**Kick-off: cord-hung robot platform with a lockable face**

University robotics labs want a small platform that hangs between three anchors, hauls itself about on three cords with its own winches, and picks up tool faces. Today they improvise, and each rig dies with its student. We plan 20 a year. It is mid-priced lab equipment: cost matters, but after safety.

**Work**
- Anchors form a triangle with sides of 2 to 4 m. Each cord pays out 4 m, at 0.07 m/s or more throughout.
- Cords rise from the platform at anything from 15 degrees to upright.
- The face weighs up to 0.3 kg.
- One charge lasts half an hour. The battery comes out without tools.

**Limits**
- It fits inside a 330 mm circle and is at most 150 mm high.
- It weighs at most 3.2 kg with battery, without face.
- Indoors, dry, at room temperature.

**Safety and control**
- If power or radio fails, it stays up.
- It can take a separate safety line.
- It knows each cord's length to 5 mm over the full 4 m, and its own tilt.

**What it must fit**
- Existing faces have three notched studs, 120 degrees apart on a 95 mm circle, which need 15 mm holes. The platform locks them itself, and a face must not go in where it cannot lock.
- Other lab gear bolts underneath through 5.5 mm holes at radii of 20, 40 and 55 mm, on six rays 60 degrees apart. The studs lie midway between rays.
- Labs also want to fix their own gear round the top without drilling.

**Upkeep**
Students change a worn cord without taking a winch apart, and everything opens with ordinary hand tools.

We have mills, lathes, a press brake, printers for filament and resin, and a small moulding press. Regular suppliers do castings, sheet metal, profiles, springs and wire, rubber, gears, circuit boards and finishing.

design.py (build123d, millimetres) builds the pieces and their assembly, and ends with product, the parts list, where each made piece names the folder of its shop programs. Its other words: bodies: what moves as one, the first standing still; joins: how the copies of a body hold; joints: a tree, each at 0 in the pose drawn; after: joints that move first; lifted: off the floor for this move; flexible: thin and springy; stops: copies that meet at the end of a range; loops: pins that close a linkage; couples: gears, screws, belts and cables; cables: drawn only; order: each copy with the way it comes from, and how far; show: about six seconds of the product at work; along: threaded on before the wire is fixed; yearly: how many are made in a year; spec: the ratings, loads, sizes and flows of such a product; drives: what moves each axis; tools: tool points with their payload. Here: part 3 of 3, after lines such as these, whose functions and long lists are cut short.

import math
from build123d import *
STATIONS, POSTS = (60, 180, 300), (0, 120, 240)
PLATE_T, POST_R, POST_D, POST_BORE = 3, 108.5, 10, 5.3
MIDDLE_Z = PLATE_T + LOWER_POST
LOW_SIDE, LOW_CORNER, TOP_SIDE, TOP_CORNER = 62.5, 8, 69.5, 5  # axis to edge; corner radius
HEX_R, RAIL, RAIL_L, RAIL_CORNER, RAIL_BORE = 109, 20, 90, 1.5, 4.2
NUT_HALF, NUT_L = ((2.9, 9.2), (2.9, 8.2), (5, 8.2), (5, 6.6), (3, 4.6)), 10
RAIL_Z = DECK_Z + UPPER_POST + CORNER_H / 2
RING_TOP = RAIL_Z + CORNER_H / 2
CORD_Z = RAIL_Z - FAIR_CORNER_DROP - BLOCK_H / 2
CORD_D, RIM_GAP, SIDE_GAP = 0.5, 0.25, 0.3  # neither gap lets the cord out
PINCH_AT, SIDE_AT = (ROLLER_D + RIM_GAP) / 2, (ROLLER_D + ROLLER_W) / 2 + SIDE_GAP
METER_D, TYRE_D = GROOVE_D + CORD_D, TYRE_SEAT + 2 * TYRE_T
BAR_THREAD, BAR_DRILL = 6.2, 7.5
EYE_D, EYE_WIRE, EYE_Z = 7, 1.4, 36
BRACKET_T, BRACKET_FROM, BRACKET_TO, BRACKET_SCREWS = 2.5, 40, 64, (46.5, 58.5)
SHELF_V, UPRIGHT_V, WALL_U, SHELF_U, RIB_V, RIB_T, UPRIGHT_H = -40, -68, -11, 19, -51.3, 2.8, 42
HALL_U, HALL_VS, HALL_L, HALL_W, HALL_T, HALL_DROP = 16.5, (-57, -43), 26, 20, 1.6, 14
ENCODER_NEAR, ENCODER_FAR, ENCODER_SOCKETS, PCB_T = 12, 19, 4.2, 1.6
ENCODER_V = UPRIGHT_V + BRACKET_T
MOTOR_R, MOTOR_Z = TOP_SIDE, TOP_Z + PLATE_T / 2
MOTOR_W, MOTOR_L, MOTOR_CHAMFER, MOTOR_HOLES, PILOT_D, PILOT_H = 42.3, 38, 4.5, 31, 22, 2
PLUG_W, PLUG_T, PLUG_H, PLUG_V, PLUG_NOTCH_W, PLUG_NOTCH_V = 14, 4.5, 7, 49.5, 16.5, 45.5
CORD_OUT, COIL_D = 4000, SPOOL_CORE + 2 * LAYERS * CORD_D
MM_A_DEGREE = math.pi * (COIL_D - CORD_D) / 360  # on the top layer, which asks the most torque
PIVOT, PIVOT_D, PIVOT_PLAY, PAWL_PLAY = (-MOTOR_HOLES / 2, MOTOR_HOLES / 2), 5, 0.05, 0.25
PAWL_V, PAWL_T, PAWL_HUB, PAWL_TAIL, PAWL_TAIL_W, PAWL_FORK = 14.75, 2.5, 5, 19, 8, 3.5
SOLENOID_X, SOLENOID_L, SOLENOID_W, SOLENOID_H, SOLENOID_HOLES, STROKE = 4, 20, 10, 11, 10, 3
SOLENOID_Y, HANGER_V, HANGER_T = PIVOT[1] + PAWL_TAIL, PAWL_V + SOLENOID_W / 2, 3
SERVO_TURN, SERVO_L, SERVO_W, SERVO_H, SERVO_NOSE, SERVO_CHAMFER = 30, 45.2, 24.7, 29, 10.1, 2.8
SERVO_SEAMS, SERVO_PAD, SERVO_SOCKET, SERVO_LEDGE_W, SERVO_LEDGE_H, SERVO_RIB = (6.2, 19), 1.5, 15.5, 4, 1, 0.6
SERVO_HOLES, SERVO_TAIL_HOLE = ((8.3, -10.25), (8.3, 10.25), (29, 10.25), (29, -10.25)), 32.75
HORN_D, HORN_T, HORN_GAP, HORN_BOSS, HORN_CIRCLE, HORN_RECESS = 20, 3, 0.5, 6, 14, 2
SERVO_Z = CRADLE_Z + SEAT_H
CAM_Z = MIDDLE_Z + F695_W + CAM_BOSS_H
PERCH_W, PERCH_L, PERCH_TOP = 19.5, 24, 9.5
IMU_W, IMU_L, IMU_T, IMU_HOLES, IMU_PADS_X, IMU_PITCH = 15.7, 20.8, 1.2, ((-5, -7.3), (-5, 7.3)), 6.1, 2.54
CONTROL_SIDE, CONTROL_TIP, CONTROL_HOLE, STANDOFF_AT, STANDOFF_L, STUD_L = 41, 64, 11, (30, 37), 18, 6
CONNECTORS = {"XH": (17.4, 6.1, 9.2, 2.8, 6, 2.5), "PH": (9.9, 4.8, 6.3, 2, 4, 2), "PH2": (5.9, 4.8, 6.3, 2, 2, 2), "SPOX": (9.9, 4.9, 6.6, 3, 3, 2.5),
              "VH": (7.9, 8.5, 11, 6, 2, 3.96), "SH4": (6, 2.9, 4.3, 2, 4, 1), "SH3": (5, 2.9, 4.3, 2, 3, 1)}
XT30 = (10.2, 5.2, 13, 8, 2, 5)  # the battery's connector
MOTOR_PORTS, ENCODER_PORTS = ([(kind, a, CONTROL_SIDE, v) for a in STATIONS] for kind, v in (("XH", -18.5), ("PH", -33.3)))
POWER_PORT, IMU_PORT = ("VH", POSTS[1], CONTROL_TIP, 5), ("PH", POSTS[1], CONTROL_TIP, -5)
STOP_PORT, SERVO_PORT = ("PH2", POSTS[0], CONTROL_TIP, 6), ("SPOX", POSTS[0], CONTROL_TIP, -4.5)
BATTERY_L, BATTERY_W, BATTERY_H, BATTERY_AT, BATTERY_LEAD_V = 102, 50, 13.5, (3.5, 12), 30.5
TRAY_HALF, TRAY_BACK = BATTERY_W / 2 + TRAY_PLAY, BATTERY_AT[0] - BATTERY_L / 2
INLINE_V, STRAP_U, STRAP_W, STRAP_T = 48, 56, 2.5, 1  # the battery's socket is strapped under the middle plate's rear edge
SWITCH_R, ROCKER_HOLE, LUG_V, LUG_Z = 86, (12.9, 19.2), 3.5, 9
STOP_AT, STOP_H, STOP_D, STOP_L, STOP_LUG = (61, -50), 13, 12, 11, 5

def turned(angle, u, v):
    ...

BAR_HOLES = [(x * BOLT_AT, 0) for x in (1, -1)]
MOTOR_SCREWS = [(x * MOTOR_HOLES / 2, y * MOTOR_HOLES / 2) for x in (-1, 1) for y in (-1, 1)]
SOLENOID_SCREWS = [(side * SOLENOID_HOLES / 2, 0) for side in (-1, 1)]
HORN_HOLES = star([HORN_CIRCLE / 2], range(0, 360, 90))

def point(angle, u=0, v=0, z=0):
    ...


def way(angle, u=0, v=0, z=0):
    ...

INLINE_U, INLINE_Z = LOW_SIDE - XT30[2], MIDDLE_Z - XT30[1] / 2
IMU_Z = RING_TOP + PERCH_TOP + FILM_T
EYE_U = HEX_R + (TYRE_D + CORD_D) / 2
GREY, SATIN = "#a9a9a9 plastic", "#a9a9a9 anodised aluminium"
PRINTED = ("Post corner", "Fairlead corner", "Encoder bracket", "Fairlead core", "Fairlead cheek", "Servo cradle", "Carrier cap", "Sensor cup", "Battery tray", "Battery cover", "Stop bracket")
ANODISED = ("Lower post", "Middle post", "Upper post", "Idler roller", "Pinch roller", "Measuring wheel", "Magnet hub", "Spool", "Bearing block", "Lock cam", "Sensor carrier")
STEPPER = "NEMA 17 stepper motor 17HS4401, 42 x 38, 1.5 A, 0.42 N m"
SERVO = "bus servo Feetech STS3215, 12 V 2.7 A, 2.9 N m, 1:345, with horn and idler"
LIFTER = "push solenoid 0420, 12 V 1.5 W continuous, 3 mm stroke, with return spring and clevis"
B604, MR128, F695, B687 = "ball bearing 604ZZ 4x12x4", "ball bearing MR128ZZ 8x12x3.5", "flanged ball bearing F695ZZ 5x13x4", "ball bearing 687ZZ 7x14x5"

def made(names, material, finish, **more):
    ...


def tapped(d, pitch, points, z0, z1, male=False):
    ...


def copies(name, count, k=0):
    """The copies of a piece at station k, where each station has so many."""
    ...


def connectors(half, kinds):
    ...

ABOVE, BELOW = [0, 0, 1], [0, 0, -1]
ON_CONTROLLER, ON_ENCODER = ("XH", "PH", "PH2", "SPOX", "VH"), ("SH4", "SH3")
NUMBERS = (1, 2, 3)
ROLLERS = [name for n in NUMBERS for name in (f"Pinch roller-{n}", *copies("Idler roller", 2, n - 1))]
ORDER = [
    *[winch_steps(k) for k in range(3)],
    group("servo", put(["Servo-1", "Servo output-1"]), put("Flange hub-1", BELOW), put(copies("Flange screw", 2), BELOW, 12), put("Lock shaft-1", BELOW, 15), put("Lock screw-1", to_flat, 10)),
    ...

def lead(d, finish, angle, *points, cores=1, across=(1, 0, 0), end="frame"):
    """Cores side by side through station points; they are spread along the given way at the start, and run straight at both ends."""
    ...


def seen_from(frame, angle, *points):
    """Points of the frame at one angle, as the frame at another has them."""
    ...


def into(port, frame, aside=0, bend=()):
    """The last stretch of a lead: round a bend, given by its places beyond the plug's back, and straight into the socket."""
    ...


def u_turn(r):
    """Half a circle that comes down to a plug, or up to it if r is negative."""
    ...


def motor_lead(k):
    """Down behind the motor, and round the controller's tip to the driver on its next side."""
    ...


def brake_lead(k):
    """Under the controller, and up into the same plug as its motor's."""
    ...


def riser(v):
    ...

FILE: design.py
def from_stop(side):
    lug, v, z = STOP_AT[0] - STOP_L - STOP_LUG + 1, STOP_AT[1] - side * LUG_V, MIDDLE_Z + PLATE_T + STOP_H
    return (*seen_from(POSTS[0], STATIONS[0], (lug, v, z), (lug - 3, v, z)), (65.5 + 3 * side, 4 - side, z - 1 - side), (73 + side, 3 - side, z + 1 - side),
            *into(STOP_PORT, POSTS[0], -side, ((10, -1, -5), (7.5, 0, -1))))


def from_sensor(k):
    """A core from its pad on the inertial board, under the perch, down behind the servo, and out under the top plate to the controller's tip."""
    y, z, dx = (3.5 - k) * IMU_PITCH, RING_TOP + PERCH_TOP, 0.8 * (k - 1.5)
    return ((IMU_PADS_X, y, IMU_Z + IMU_T), (IMU_PADS_X, y, z - 0.6), (IMU_PADS_X + dx / 3, y + 1.1, z - 3.1), (IMU_PADS_X + dx, y + 3.8, z - 4.2), (5.5 + dx, 16.5, z - 4.5),
            (3.5 + dx, 22, 118), (1.5 + dx, 23, 100), (5 + dx, 23, 85), (8.6 + dx, 21, MOTOR_Z), (5 + dx, 23.5 + dx, 58),
            *seen_from(0, POSTS[1], (32, -4 - dx, 56), (47, -1.5 - dx, 55.5)), *into(IMU_PORT, 0, -dx, ((-5, 1, 8), *u_turn(4))))


def from_battery(side):
    """The battery's own lead, through the cover's notch and round to its plug."""
    _, _, depth, out, _, pitch = XT30
    end, back, v, turn = TRAY_BACK + BATTERY_L, INLINE_U + depth + out, BATTERY_LEAD_V - side, INLINE_V + side * pitch / 2
    r = (turn - v) / 2
    arc = [(back + 2 + r * math.sin(t), v + r - r * math.cos(t), 13 + (INLINE_Z - 13) * t / math.pi) for t in map(math.radians, range(0, 181, 45))]
    return (end, v, 13), (LOW_SIDE, v, 13), *arc, (back - 1, turn, INLINE_Z)


def from_inline(side):
    return seen_from(POSTS[1], STATIONS[0], *[(INLINE_U + du, INLINE_V + side * XT30[-1] / 2, INLINE_Z) for du in (1, -2)])

def round_roller(angle):
    """The cord on the pinch roller, so many degrees past its top."""
    u, z = turned(-angle, 0, EYE_U - HEX_R)
    return (HEX_R + u, 0, CORD_Z - PINCH_AT + z)


def show_cords(*mm):
    """Cord paid out at each station, with the turn that it gives the measuring wheel."""
    return {f"{joint} {n}": round(out / step) for n, out in zip(NUMBERS, mm) for joint, step in (("winch", MM_A_DEGREE), ("meter", -math.pi * METER_D / 360))}


CORD, SLEEVE, RED, BLACK = "#d8d8d8 plastic", "#5a5a5a rubber", "red rubber", "black rubber"
EXIT = (HEX_R + 7, 0, CORD_Z - 2.5)  # where the cord leaves the core
SOLENOID_U, SOLENOID_Z = MOTOR_R + SOLENOID_X - SOLENOID_L / 2, MOTOR_Z - SOLENOID_Y
SOCKET_U, SOCKET_V, SHAFT_Z = HEX_R - ENCODER_FAR + 2, ENCODER_V + PCB_T + 1.5, CORD_Z + PINCH_AT
HALL_PLUG = (HEX_R + SHELF_U - HALL_L, sum(HALL_VS) / 2 - 6, RAIL_Z - BRACKET_T - HALL_T - 1.5)
PLUG_Z = MOTOR_Z + MOTOR_W / 2 + PLUG_H - 2
GRAMS, FACE_KG, FLATTEST = 2780, 0.3, 15
# The controller keeps every cord under this pull: cords rise by 15 degrees at least where three share the weight, and by 24 where two do.
# On the full spool it asks 0.26 N m of the motor's 0.33.
PULL_KG = round((GRAMS / 1000 + FACE_KG) / (3 * math.sin(math.radians(FLATTEST))), 1)
GUARD_WRAP = 23  # an upright cord bends round its guard by so many degrees; flatter ones bend less, or pass it
IDLER_NAMES = [f"{kind} {n}" for n in NUMBERS for kind in ("pinch roller", "left roller", "right roller")]
product = {
    "name": "Tensegrity floating face mechanism",
    "yearly": 20,
    "pieces": {
        **made(PRINTED, "PETG", GREY),
        **made(("Motor mount",), "ASA", GREY),
        **made(ANODISED, "aluminium 6061-T6", SATIN),
        **made(("Bottom plate", "Middle plate", "Top plate"), "acetal (POM)", GREY),
        **made(("Pawl", "Cord guard"), "stainless steel 304", "stainless steel"),
        **made(("Sensor film",), "PET", GREY),
        **made(("Outer bar",), "aluminium 6061-T6", SATIN, threads=tapped(5, 0.8, BAR_HOLES, 0, BAR_THREAD)),
        **made(("Rail",), "aluminium 6063-T6", "anodised aluminium"),
        **made(("Flange hub",), "aluminium 6061-T6", "dark grey anodised aluminium"),
        **made(("Measuring shaft", "Lock shaft", "Pawl bush"), "stainless steel 303", "stainless steel"),
        **made(("Battery pad",), "foam", "black rubber"),
        **made(("Controller board", "Encoder board"), "FR4", "white plastic"),
        **made(("Inertial board",), "FR4", "#4a72c4 plastic"),
        "Motor": {"bought": STEPPER, "finish": "#808080 paint", "material": "steel", "grams": 270, "threads": tapped(3, 0.5, MOTOR_SCREWS, 0, 4.5)},
        "Motor shaft": {"bought": STEPPER, "finish": "steel", "material": "steel", "grams": 9},
        "Motor plug": {"bought": STEPPER, "finish": "#b0443a plastic", "material": "PA6", "grams": 1},
        "Servo": {"bought": SERVO, "finish": "black plastic", "material": "PA6-GF30", "grams": 49, "threads": tapped(2, 0.4, SERVO_HOLES, 0, 5)},
        "Servo output": {"bought": SERVO, "finish": "#c8c8c8 plastic", "material": "aluminium 6061-T6", "grams": 6, "threads": tapped(3, 0.5, HORN_HOLES, 0, HORN_T)},
        "Brake solenoid": {"bought": LIFTER, "finish": "zinc steel", "material": "steel", "grams": 10, "threads": tapped(2, 0.4, SOLENOID_SCREWS, 0, -2.6)},
        "Brake plunger": {"bought": LIFTER, "finish": "steel", "material": "steel", "grams": 4},
        "Motor driver": {"bought": "TMC5160 stepper driver module with MOSFET bridges and heat sink, SPI, 8 to 35 V, 3 A r.m.s.", "finish": "#30343c plastic", "material": "FR4", "grams": 5},
        **{f"{kind} bearing {ring}": {"bought": name, "finish": "steel", "material": "bearing steel 100Cr6", "grams": grams}
           for kind, name, *rings in (("Idler", B604, 1.6, 0.6), ("Shaft", B604, 1.6, 0.6), ("Lock", F695, 1.6, 0.6), ("Hub", MR128, 0.7, 0.3), ("Spool", B687, 2.2, 0.8)) for ring, grams in zip(("outer", "inner"), rings)},
        "Tyre": {"bought": "O-ring 18 x 2, NBR 70, grey", "finish": "#9a9a9a rubber", "material": "rubber NBR", "grams": 0.25},
        "Angle magnet": {"bought": "NdFeB encoder magnet 6 x 2.5, diametrically magnetised", "finish": "stainless steel", "material": "steel", "grams": 0.5},
        "Cover screw": {"bought": "knurled thumb screw DIN 464 M3x8", "finish": "stainless steel", "material": "stainless steel 303", "grams": 3.6, "threads": tapped(3, 0.5, [(0, 0)], 0, -8, True)},
        "Hall switch": {"bought": "Hall switch module 3.3 V 5 mA, with socket", "finish": GREY, "material": "FR4", "grams": 2},
        "Battery": {"bought": "LiPo battery 3S 11.1 V 2000 mAh 10C with protection, balancing and thermistor", "finish": "#30343c plastic", "material": "lithium polymer", "grams": 140},
        **{f"Battery {half}": {"bought": f"XT30U 2-way {half} for leads, 15 A", "finish": "yellow plastic", "material": "PA6", "grams": 1} for half in ("socket", "plug")},
        "Cable tie": {"bought": "cable tie 100 x 2.5", "finish": "black plastic", "material": "PA6", "grams": 0.2, "flexible": True},
        **{f"{kind} {half}": {"bought": f"{name} {half}, {amps} A", "finish": finish, "material": "PA6", "grams": grams} for half in ("socket", "plug") for kind, name, amps, finish, grams in (
            ("XH", "JST XH 6-way", 3, "white plastic", 0.6), ("PH", "JST PH 4-way", 2, "white plastic", 0.2), ("SPOX", "Molex SPOX 3-way", 3, "white plastic", 0.3),
            ("PH2", "JST PH 2-way", 2, "white plastic", 0.1), ("VH", "JST VH 2-way", 10, "white plastic", 0.7), ("SH4", "JST SH 4-way", 1, "white plastic", 0.1), ("SH3", "JST SH 3-way", 1, "white plastic", 0.1))},
        "Main switch": {"bought": "SWITCH rocker", "finish": "black plastic"},
        "Stop button": {"bought": "latching stop push button 12 V 10 A, M12 bush", "finish": "red plastic", "material": "PA6", "grams": 4, "threads": tapped(STOP_D, 0.75, [(0, 0)], 0, -STOP_L, True)},
        "Stop nut": {"bought": "panel nut M12x0.75", "finish": "steel", "material": "brass C360", "grams": 1.6, "threads": tapped(STOP_D, 0.75, [(0, 0)], 0, 2.5)},
        "Cord": {"bought": "braided UHMWPE cord 0.5 mm x 4.3 m, 450 N", "finish": "#d8d8d8 plastic", "material": "cord", "grams": 1, "flexible": True},
        "Cord eye": {"bought": "solid steel ring 8 mm, 900 N", "finish": "stainless steel", "material": "stainless steel 304", "grams": 0.3},
        "Slot nut": {"bought": "T-slot nut M3 with spring ball, for slot 6", "finish": "zinc steel", "material": "steel", "grams": 2.4, "threads": tapped(3, 0.5, [(0, 0)], NUT_HALF[-1][1], NUT_HALF[0][1])},
        "Standoff": {"bought": f"hex standoff M3 x {STANDOFF_L} male-female", "finish": "brass", "material": "brass C360", "grams": 4,
                     "threads": tapped(3, 0.5, [(0, 0)], 0, STUD_L, True) + tapped(3, 0.5, [(0, 0)], -STANDOFF_L, 8 - STANDOFF_L)},
        # Each of these machine screws, nuts and tie rods goes in with a low-strength thread lock that is safe on plastics
        **{name: {"bought": size, "finish": "brass" if "INSERT" in size else "stainless steel"} for size, names in {
            "ROD M5x65": ["Tie rod"], "ISO7380 M5x8": ["Tray screw"], "ISO7380 M5x10": ["Bottom screw"], "ISO7380 M5x14": ["Ear screw"], "ISO7380 M4x14": ["Foot screw"], "ISO7380 M5x40": ["Top screw"],
            "ISO7380 M3x8": ["Ring screw", "Board screw", "Block screw"], "ISO7380 M3x10": ["Bracket screw"], "ISO7380 M2.5x8": ["Hall screw"], "ISO4032 M3": ["Bracket nut"],
            "ISO4762 M5x40": ["Bar bolt"], "ISO4762 M3x6": ["Motor screw", "Flange screw"], "ISO4762 M2x6": ["Servo screw"], "ISO4762 M2x5": ["Solenoid screw"],
            "ISO4026 M3x3": ["Hub screw"], "ISO4026 M3x4": ["Lock screw"], "ISO4026 M3x5": ["Spool screw"], "TAPPING 2.2x8": ["Encoder screw"], "ISO4762 M2x4": ["Sensor screw"],
            "ISO4032 M5": ["Bar nut", "Ear nut"], "ISO4032 M2.5": ["Hall nut"], "INSERT M5x6": ["Tray insert"], "INSERT M4x4": ["Foot insert"], "INSERT M3x5": ["Standoff insert", "Cover insert"],
            "ISO2338 4x12": ["Idler axle"], "ISO4762 M3x10": ["Pawl screw"], "ISO7089 M3": ["Pawl washer"], "MAGNET 3x2": ["Index magnet"]}.items() for name in names},
    },
    "bodies": {
        "frame": ["Top plate-1"],
        **{f"spool {n}": [f"{p}-{n}" for p in ("Motor shaft", "Spool", "Spool screw", "Spool bearing inner", "Cord")] for n in NUMBERS},
        **{f"{body} {n}": [f"{piece}-{n}"] for body, piece in (("eye", "Cord eye"), ("pawl", "Pawl"), ("plunger", "Brake plunger")) for n in NUMBERS},
        **{f"meter {n}": [f"{p}-{n}" for p in ("Measuring shaft", "Measuring wheel", "Magnet hub", "Hub bearing inner", "Hub screw", "Angle magnet", "Index magnet")] + copies("Shaft bearing inner", 2, n - 1) for n in NUMBERS},
        **{name: [roller, f"Idler bearing outer-{i}", *([roller.replace("Pinch roller", "Tyre")] if "Pinch" in roller else [])] for i, (name, roller) in enumerate(zip(IDLER_NAMES, ROLLERS), 1)},
        "cam": ["Servo output-1", "Lock shaft-1", "Lock cam-1", "Lock bearing inner-1", *copies("Flange hub", 2), *copies("Flange screw", 4), *copies("Lock screw", 2)],
    },
    "joins": [
        *[join for i, roller in enumerate(ROLLERS, 1) for join in ([f"Idler bearing outer-{i}", roller, "glue"], [f"Idler axle-{i}", f"Idler bearing inner-{i}", "press"])],
        *[[f"{a}-{n}", f"{b}-{n}", "glue"] for n in NUMBERS for a, b in (("Measuring shaft", "Measuring wheel"), ("Angle magnet", "Magnet hub"), ("Index magnet", "Magnet hub"),
                                                                         ("Magnet hub", "Hub bearing inner"), ("Hub bearing outer", "Sensor cup"))],
        *[[f"Measuring shaft-{(i + 1) // 2}", f"Shaft bearing inner-{i}", "glue"] for i in range(1, 7)],
        *[[f"Pinch roller-{n}", f"Tyre-{n}", "press"] for n in NUMBERS],  # the tyre is stretched on
        *[[f"Cord-{n}", f"Spool-{n}", "linked"] for n in NUMBERS],
        *[[f"Spool bearing inner-{n}", f"Spool-{n}", "press"] for n in NUMBERS],
        *[[f"Spool bearing outer-{n}", f"Bearing block-{n}", "glue"] for n in NUMBERS],  # bedded in epoxy, which sets once the block is screwed down
        *[[f"Cord guard-{n}", f"Fairlead corner-{n}", "glue"] for n in NUMBERS],  # bedded in epoxy, its outer side wiped clean
        *[[copy, "Sensor carrier-1", "glue"] for copy in copies("Carrier cap", 3)],
        # The knurled inserts are melted in
        *[[f"Standoff insert-{n}", f"Motor mount-{n}", "press"] for n in NUMBERS],
        *[[insert, "Servo cradle-1", "press"] for insert in copies("Foot insert", 6)],
        *[[insert, "Battery tray-1", "press"] for insert in (*copies("Tray insert", 2), "Cover insert-1")],
        ["Battery pad-1", "Battery cover-1", "glue"],
        *[[copy, "Controller board-1", "solder"] for copy in copies("Motor driver", 3) + connectors("socket", ON_CONTROLLER)],
        *[[f"{kind} socket-{n}", f"Encoder board-{n}", "solder"] for kind in ON_ENCODER for n in NUMBERS],
        # The plugs hold by their contacts' springs and their housings' ramps, and pull out by hand
        *[[*pair, "press"] for pair in zip([*connectors("plug", CONNECTORS), "Battery plug-1"], [*connectors("socket", CONNECTORS), "Battery socket-1"])],
        ["Cable tie-1", "Battery socket-1", "tie"], ["Cable tie-1", "Middle plate-1", "tie"],  # it holds by its own ratchet
        ["Main switch-1", "Middle plate-1", "snap"], ["Lock shaft-1", "Lock bearing inner-1", "glue"],
        ["Lock bearing outer-1", "Middle plate-1", "press"],  # its flange takes the face's weight, and the cam shuts it in from above
    ],
    "joints": [
        *[{"name": f"winch {n}", "type": "hinge", "on": "frame", "moves": f"spool {n}", "at": point(a, MOTOR_R, 0, MOTOR_Z), "axis": way(a, v=1), "range": [0, round(CORD_OUT / MM_A_DEGREE)],
           "after": {f"release {n}": STROKE}} for n, a in zip(NUMBERS, STATIONS)],
        *[{"name": f"release {n}", "type": "slide", "on": "frame", "moves": f"plunger {n}", "at": point(a, SOLENOID_U, PAWL_V, SOLENOID_Z), "axis": way(a, -1), "range": [0, STROKE]} for n, a in zip(NUMBERS, STATIONS)],
        *[{"name": f"pawl {n}", "type": "hinge", "on": "frame", "moves": f"pawl {n}", "at": point(a, MOTOR_R + PIVOT[0], PAWL_V, MOTOR_Z - PIVOT[1]), "axis": way(a, v=1)} for n, a in zip(NUMBERS, STATIONS)],
        {"name": "lock", "type": "hinge", "on": "frame", "moves": "cam", "at": point(0, z=SERVO_Z), "axis": ABOVE, "range": [-180, 180]},
        *[{"name": f"cord {n}", "type": "cord", "on": "frame", "moves": f"eye {n}", "at": point(a, *EXIT), "axis": BELOW, "range": [0, CORD_OUT], "lifted": True} for n, a in zip(NUMBERS, STATIONS)],
        *[{"name": f"meter {n}", "type": "hinge", "on": "frame", "moves": f"meter {n}", "at": point(a, HEX_R, 0, CORD_Z + PINCH_AT), "axis": way(a, v=1)} for n, a in zip(NUMBERS, STATIONS)],
        *[{"name": name, "type": "hinge", "on": "frame", "moves": name, "at": point(a, HEX_R, v, CORD_Z + z), "axis": ABOVE if v else way(a, v=1)}
          for name, (a, v, z) in zip(IDLER_NAMES, [(a, v, z) for a in STATIONS for v, z in ((0, -PINCH_AT), (SIDE_AT, 0), (-SIDE_AT, 0))])],
    ],
    "stops": [{"joint": f"release {n}", "at": end, "between": [f"Brake plunger-{n}", f"Brake solenoid-{n}"]} for n in NUMBERS for end in (0, STROKE)],
    "loops": [{"between": [f"pawl {n}", f"plunger {n}"], "type": "slot", "at": point(a, MOTOR_R + PIVOT[0], PAWL_V, SOLENOID_Z), "axis": way(a, v=1), "along": BELOW} for n, a in zip(NUMBERS, STATIONS)],
    "couples": [couple for n in NUMBERS for couple in (
        {"follows": f"cord {n}", "drive": f"winch {n}", "ratio": MM_A_DEGREE, "drum": f"Spool-{n}"},
        {"follows": f"pinch roller {n}", "drive": f"meter {n}", "between": [f"Tyre-{n}", f"Measuring wheel-{n}"], "friction": True})],
    "drives": [
        *[{"joint": f"winch {n}", "by": [f"Motor-{n}", f"Motor shaft-{n}"], "rated": 0.33, "peak": 0.42, "speed": 1200, "brake": True} for n in NUMBERS],
        *[{"joint": f"release {n}", "by": [f"Brake solenoid-{n}", f"Brake plunger-{n}"], "rated": 0.2, "peak": 1, "speed": 100, "brake": False} for n in NUMBERS],
        {"joint": "lock", "by": ["Servo-1", "Servo output-1"], "rated": 0.9, "peak": 2.7, "speed": 250, "brake": False},
    ],
    # What an eye bears is the cord's pull when platform and face hang on three cords at the flattest slope
    "tools": [{"on": "Lock cam-1", "at": point(0, z=CAM_Z), "payload_kg": FACE_KG}, *[{"on": f"Cord eye-{n}", "at": point(a, EYE_U, 0, EYE_Z), "payload_kg": PULL_KG} for n, a in zip(NUMBERS, STATIONS)]],
    # Rails, all:
    #   11.1 V (9.6 to 12.6), 6 A peak: battery with protection, 22 Wh -> its XT30 plug -> main switch -> 20 AWG pair -> J1 (JST VH) -> fuse F1 7 A; feeds the controller's VIN, 0.2 A.
    #   Motor rail, 0.4 V less, 5.2 A peak: fuse -> switch Q3 -> diode D3, clamped by D4; feeds three TMC5160 (0.8 A each) and the servo (2.7 A at stall). Nothing flows back from it.
    #   Brake rail, 0.4 A: fuse -> J2 (JST PH) -> stop button -> J2; feeds only the three solenoids (0.13 A each), and a divider to A1 that reads the button and the battery (2.2 to 2.9 V).
    #   3.3 V, 0.1 A, from the controller module: logic of the drivers, watchdog, encoders, Hall switches and inertial sensor.
    # Motors 1 to 3: drivers A2 to A4 on one SPI chain, 1.5 A r.m.s. a phase (half their rating, 0.6 W each), J3 to J5 (JST XH) ways 3 to 6, four cores of 24 AWG.
    # Brakes 1 to 3: ways 1 and 2 of the same plugs, two cores of 26 AWG, through Q1 (from A0; any driver's fault pin pulls it off) and Q2 (from the watchdog U1) in series.
    #   To set off, each winch winds in by one tooth before its pawl is lifted. Between moves the platform parks on its pawls with the motors off; at 10.5 V it lands.
    # Stop: the button opens the brake rail and clears the watchdog, so the pawls drop while the motors still hold; half a second later Q3 cuts the motor rail.
    #   In flight the operator holds a key of the radio link, whose packets pulse A2; 0.1 s without a pulse stops it in the same way.
    # Encoders 1 to 3: pulse-width signals on A5, D2 and D13, J6 to J8 (JST PH), four cores. Each Hall switch plugs into its encoder board and reaches A4, D3 or D12 on the fourth core.
    #   Home: before it is hooked up, each cord is wound in at low current until its eye meets the rollers. The wheel's turns count from there, bound the travel, and are stored at each parking.
    # Servo: one-wire bus on A3, J9 (Molex SPOX), three cores of 22 AWG. Inertial sensor: I2C on D4 and D5, J10 (JST PH), four cores.
    "cables": sum([
        *[lead(CORD_D, CORD, a, (70.5, 1, MOTOR_Z + COIL_D / 2), (90, 0.5, 70.4), (HEX_R - 2, 0, SHAFT_Z - METER_D / 2 + 0.1), *map(round_roller, (22, 46, 68, 88)),
               (EYE_U, 0, 52), (EYE_U, 0, EYE_Z + EYE_D / 2), end=f"eye {n}") for n, a in zip(NUMBERS, STATIONS)],
        *[route(k) for route in (motor_lead, brake_lead) for k in range(3)],
        *[lead(0.8, SLEEVE, a, (SOCKET_U, SOCKET_V, SHAFT_Z - ENCODER_SOCKETS), (87, SOCKET_V, SHAFT_Z - ENCODER_SOCKETS), (80, -58, 67), (73, -51, 58),
               *into(port, a, bend=((19, -5, 3), (9, 0, 0.5))), cores=4, across=(0, 0, 1)) for a, port in zip(STATIONS, ENCODER_PORTS)],
        *[lead(0.8, SLEEVE, a, HALL_PLUG, (97, *HALL_PLUG[1:]), (89, -59, 95.5), (84, SOCKET_V, 88), (88.5, SOCKET_V, SHAFT_Z + ENCODER_SOCKETS), (SOCKET_U, SOCKET_V, SHAFT_Z + ENCODER_SOCKETS),
               cores=3, across=(0, 1, 0)) for a in STATIONS],
        lead(1.3, BLACK, SERVO_TURN, (SERVO_SOCKET, 6, SERVO_Z + SERVO_H - 1.8), (SERVO_SOCKET, 11.5, SERVO_Z + SERVO_H - 1.5), (18.5, 18.5, 110), (22.5, 18.5, 92), (22.5, 16.5, 81), (21, 10, MOTOR_Z),
             *seen_from(SERVO_TURN, POSTS[0], (20, 13, 57.5), (33, 5, 56), (47, 0, 56.5)), *into(SERVO_PORT, SERVO_TURN, bend=((-6, 1, 9.5), *u_turn(4.8))), cores=3),
        *[lead(0.8, SLEEVE, 0, *from_sensor(k)) for k in range(4)],
        *[lead(1.5, finish, STATIONS[0], *from_battery(side)) for finish, side in ((RED, 1), (BLACK, -1))],
        lead(1.5, RED, POSTS[1], *from_inline(1), (66.5, -10.5, 15), (70, -5.5, 11), (77, -LUG_V, LUG_Z), (SWITCH_R, -LUG_V, LUG_Z)),
        lead(1.5, RED, POSTS[1], (SWITCH_R, LUG_V, LUG_Z), (74, LUG_V, LUG_Z), (66.5, 2.5, 12.5), *riser(2.5)),
        lead(1.5, BLACK, POSTS[1], *from_inline(-1), (60.5, -13.5, 14), (60.5, -8.5, 11.5), (62.5, -4, 13.5), *riser(-2.5)),
        *[lead(1, RED, POSTS[0], *from_stop(side)) for side in (1, -1)],
    ], []),
    "order": ORDER,
    "show": [
        {"move": {"lock": 30, **{f"release {n}": STROKE for n in NUMBERS}}, "seconds": 0.6},
        {"move": show_cords(25, 25, 25), "seconds": 1},
        *[{"move": show_cords(*mm), "seconds": 0.9} for mm in ((5, 30, 30), (30, 5, 30), (30, 30, 5))],
        {"move": show_cords(0, 0, 0), "seconds": 1},
        {"move": {"lock": -180, **{f"release {n}": 0 for n in NUMBERS}}, "seconds": 1},
    ],
    "spec": {"grams": GRAMS, "volts": 11.1, "watts": 36, "run_hours": 0.5,
             "loads": [{"on": "Spool-1", "newtons": round(9.81 * PULL_KG), "way": way(STATIONS[0], 1)}, {"on": "Measuring wheel-1", "newtons": round(9.81 * PULL_KG * math.sqrt(2)), "way": ABOVE},
                       {"on": "Cord guard-1", "newtons": round(9.81 * PULL_KG * 2 * math.sin(math.radians(GUARD_WRAP / 2))), "way": way(STATIONS[0], -1)},
                       {"on": "Lock cam-1", "newtons": round(9.81 * FACE_KG), "way": BELOW}]},
}
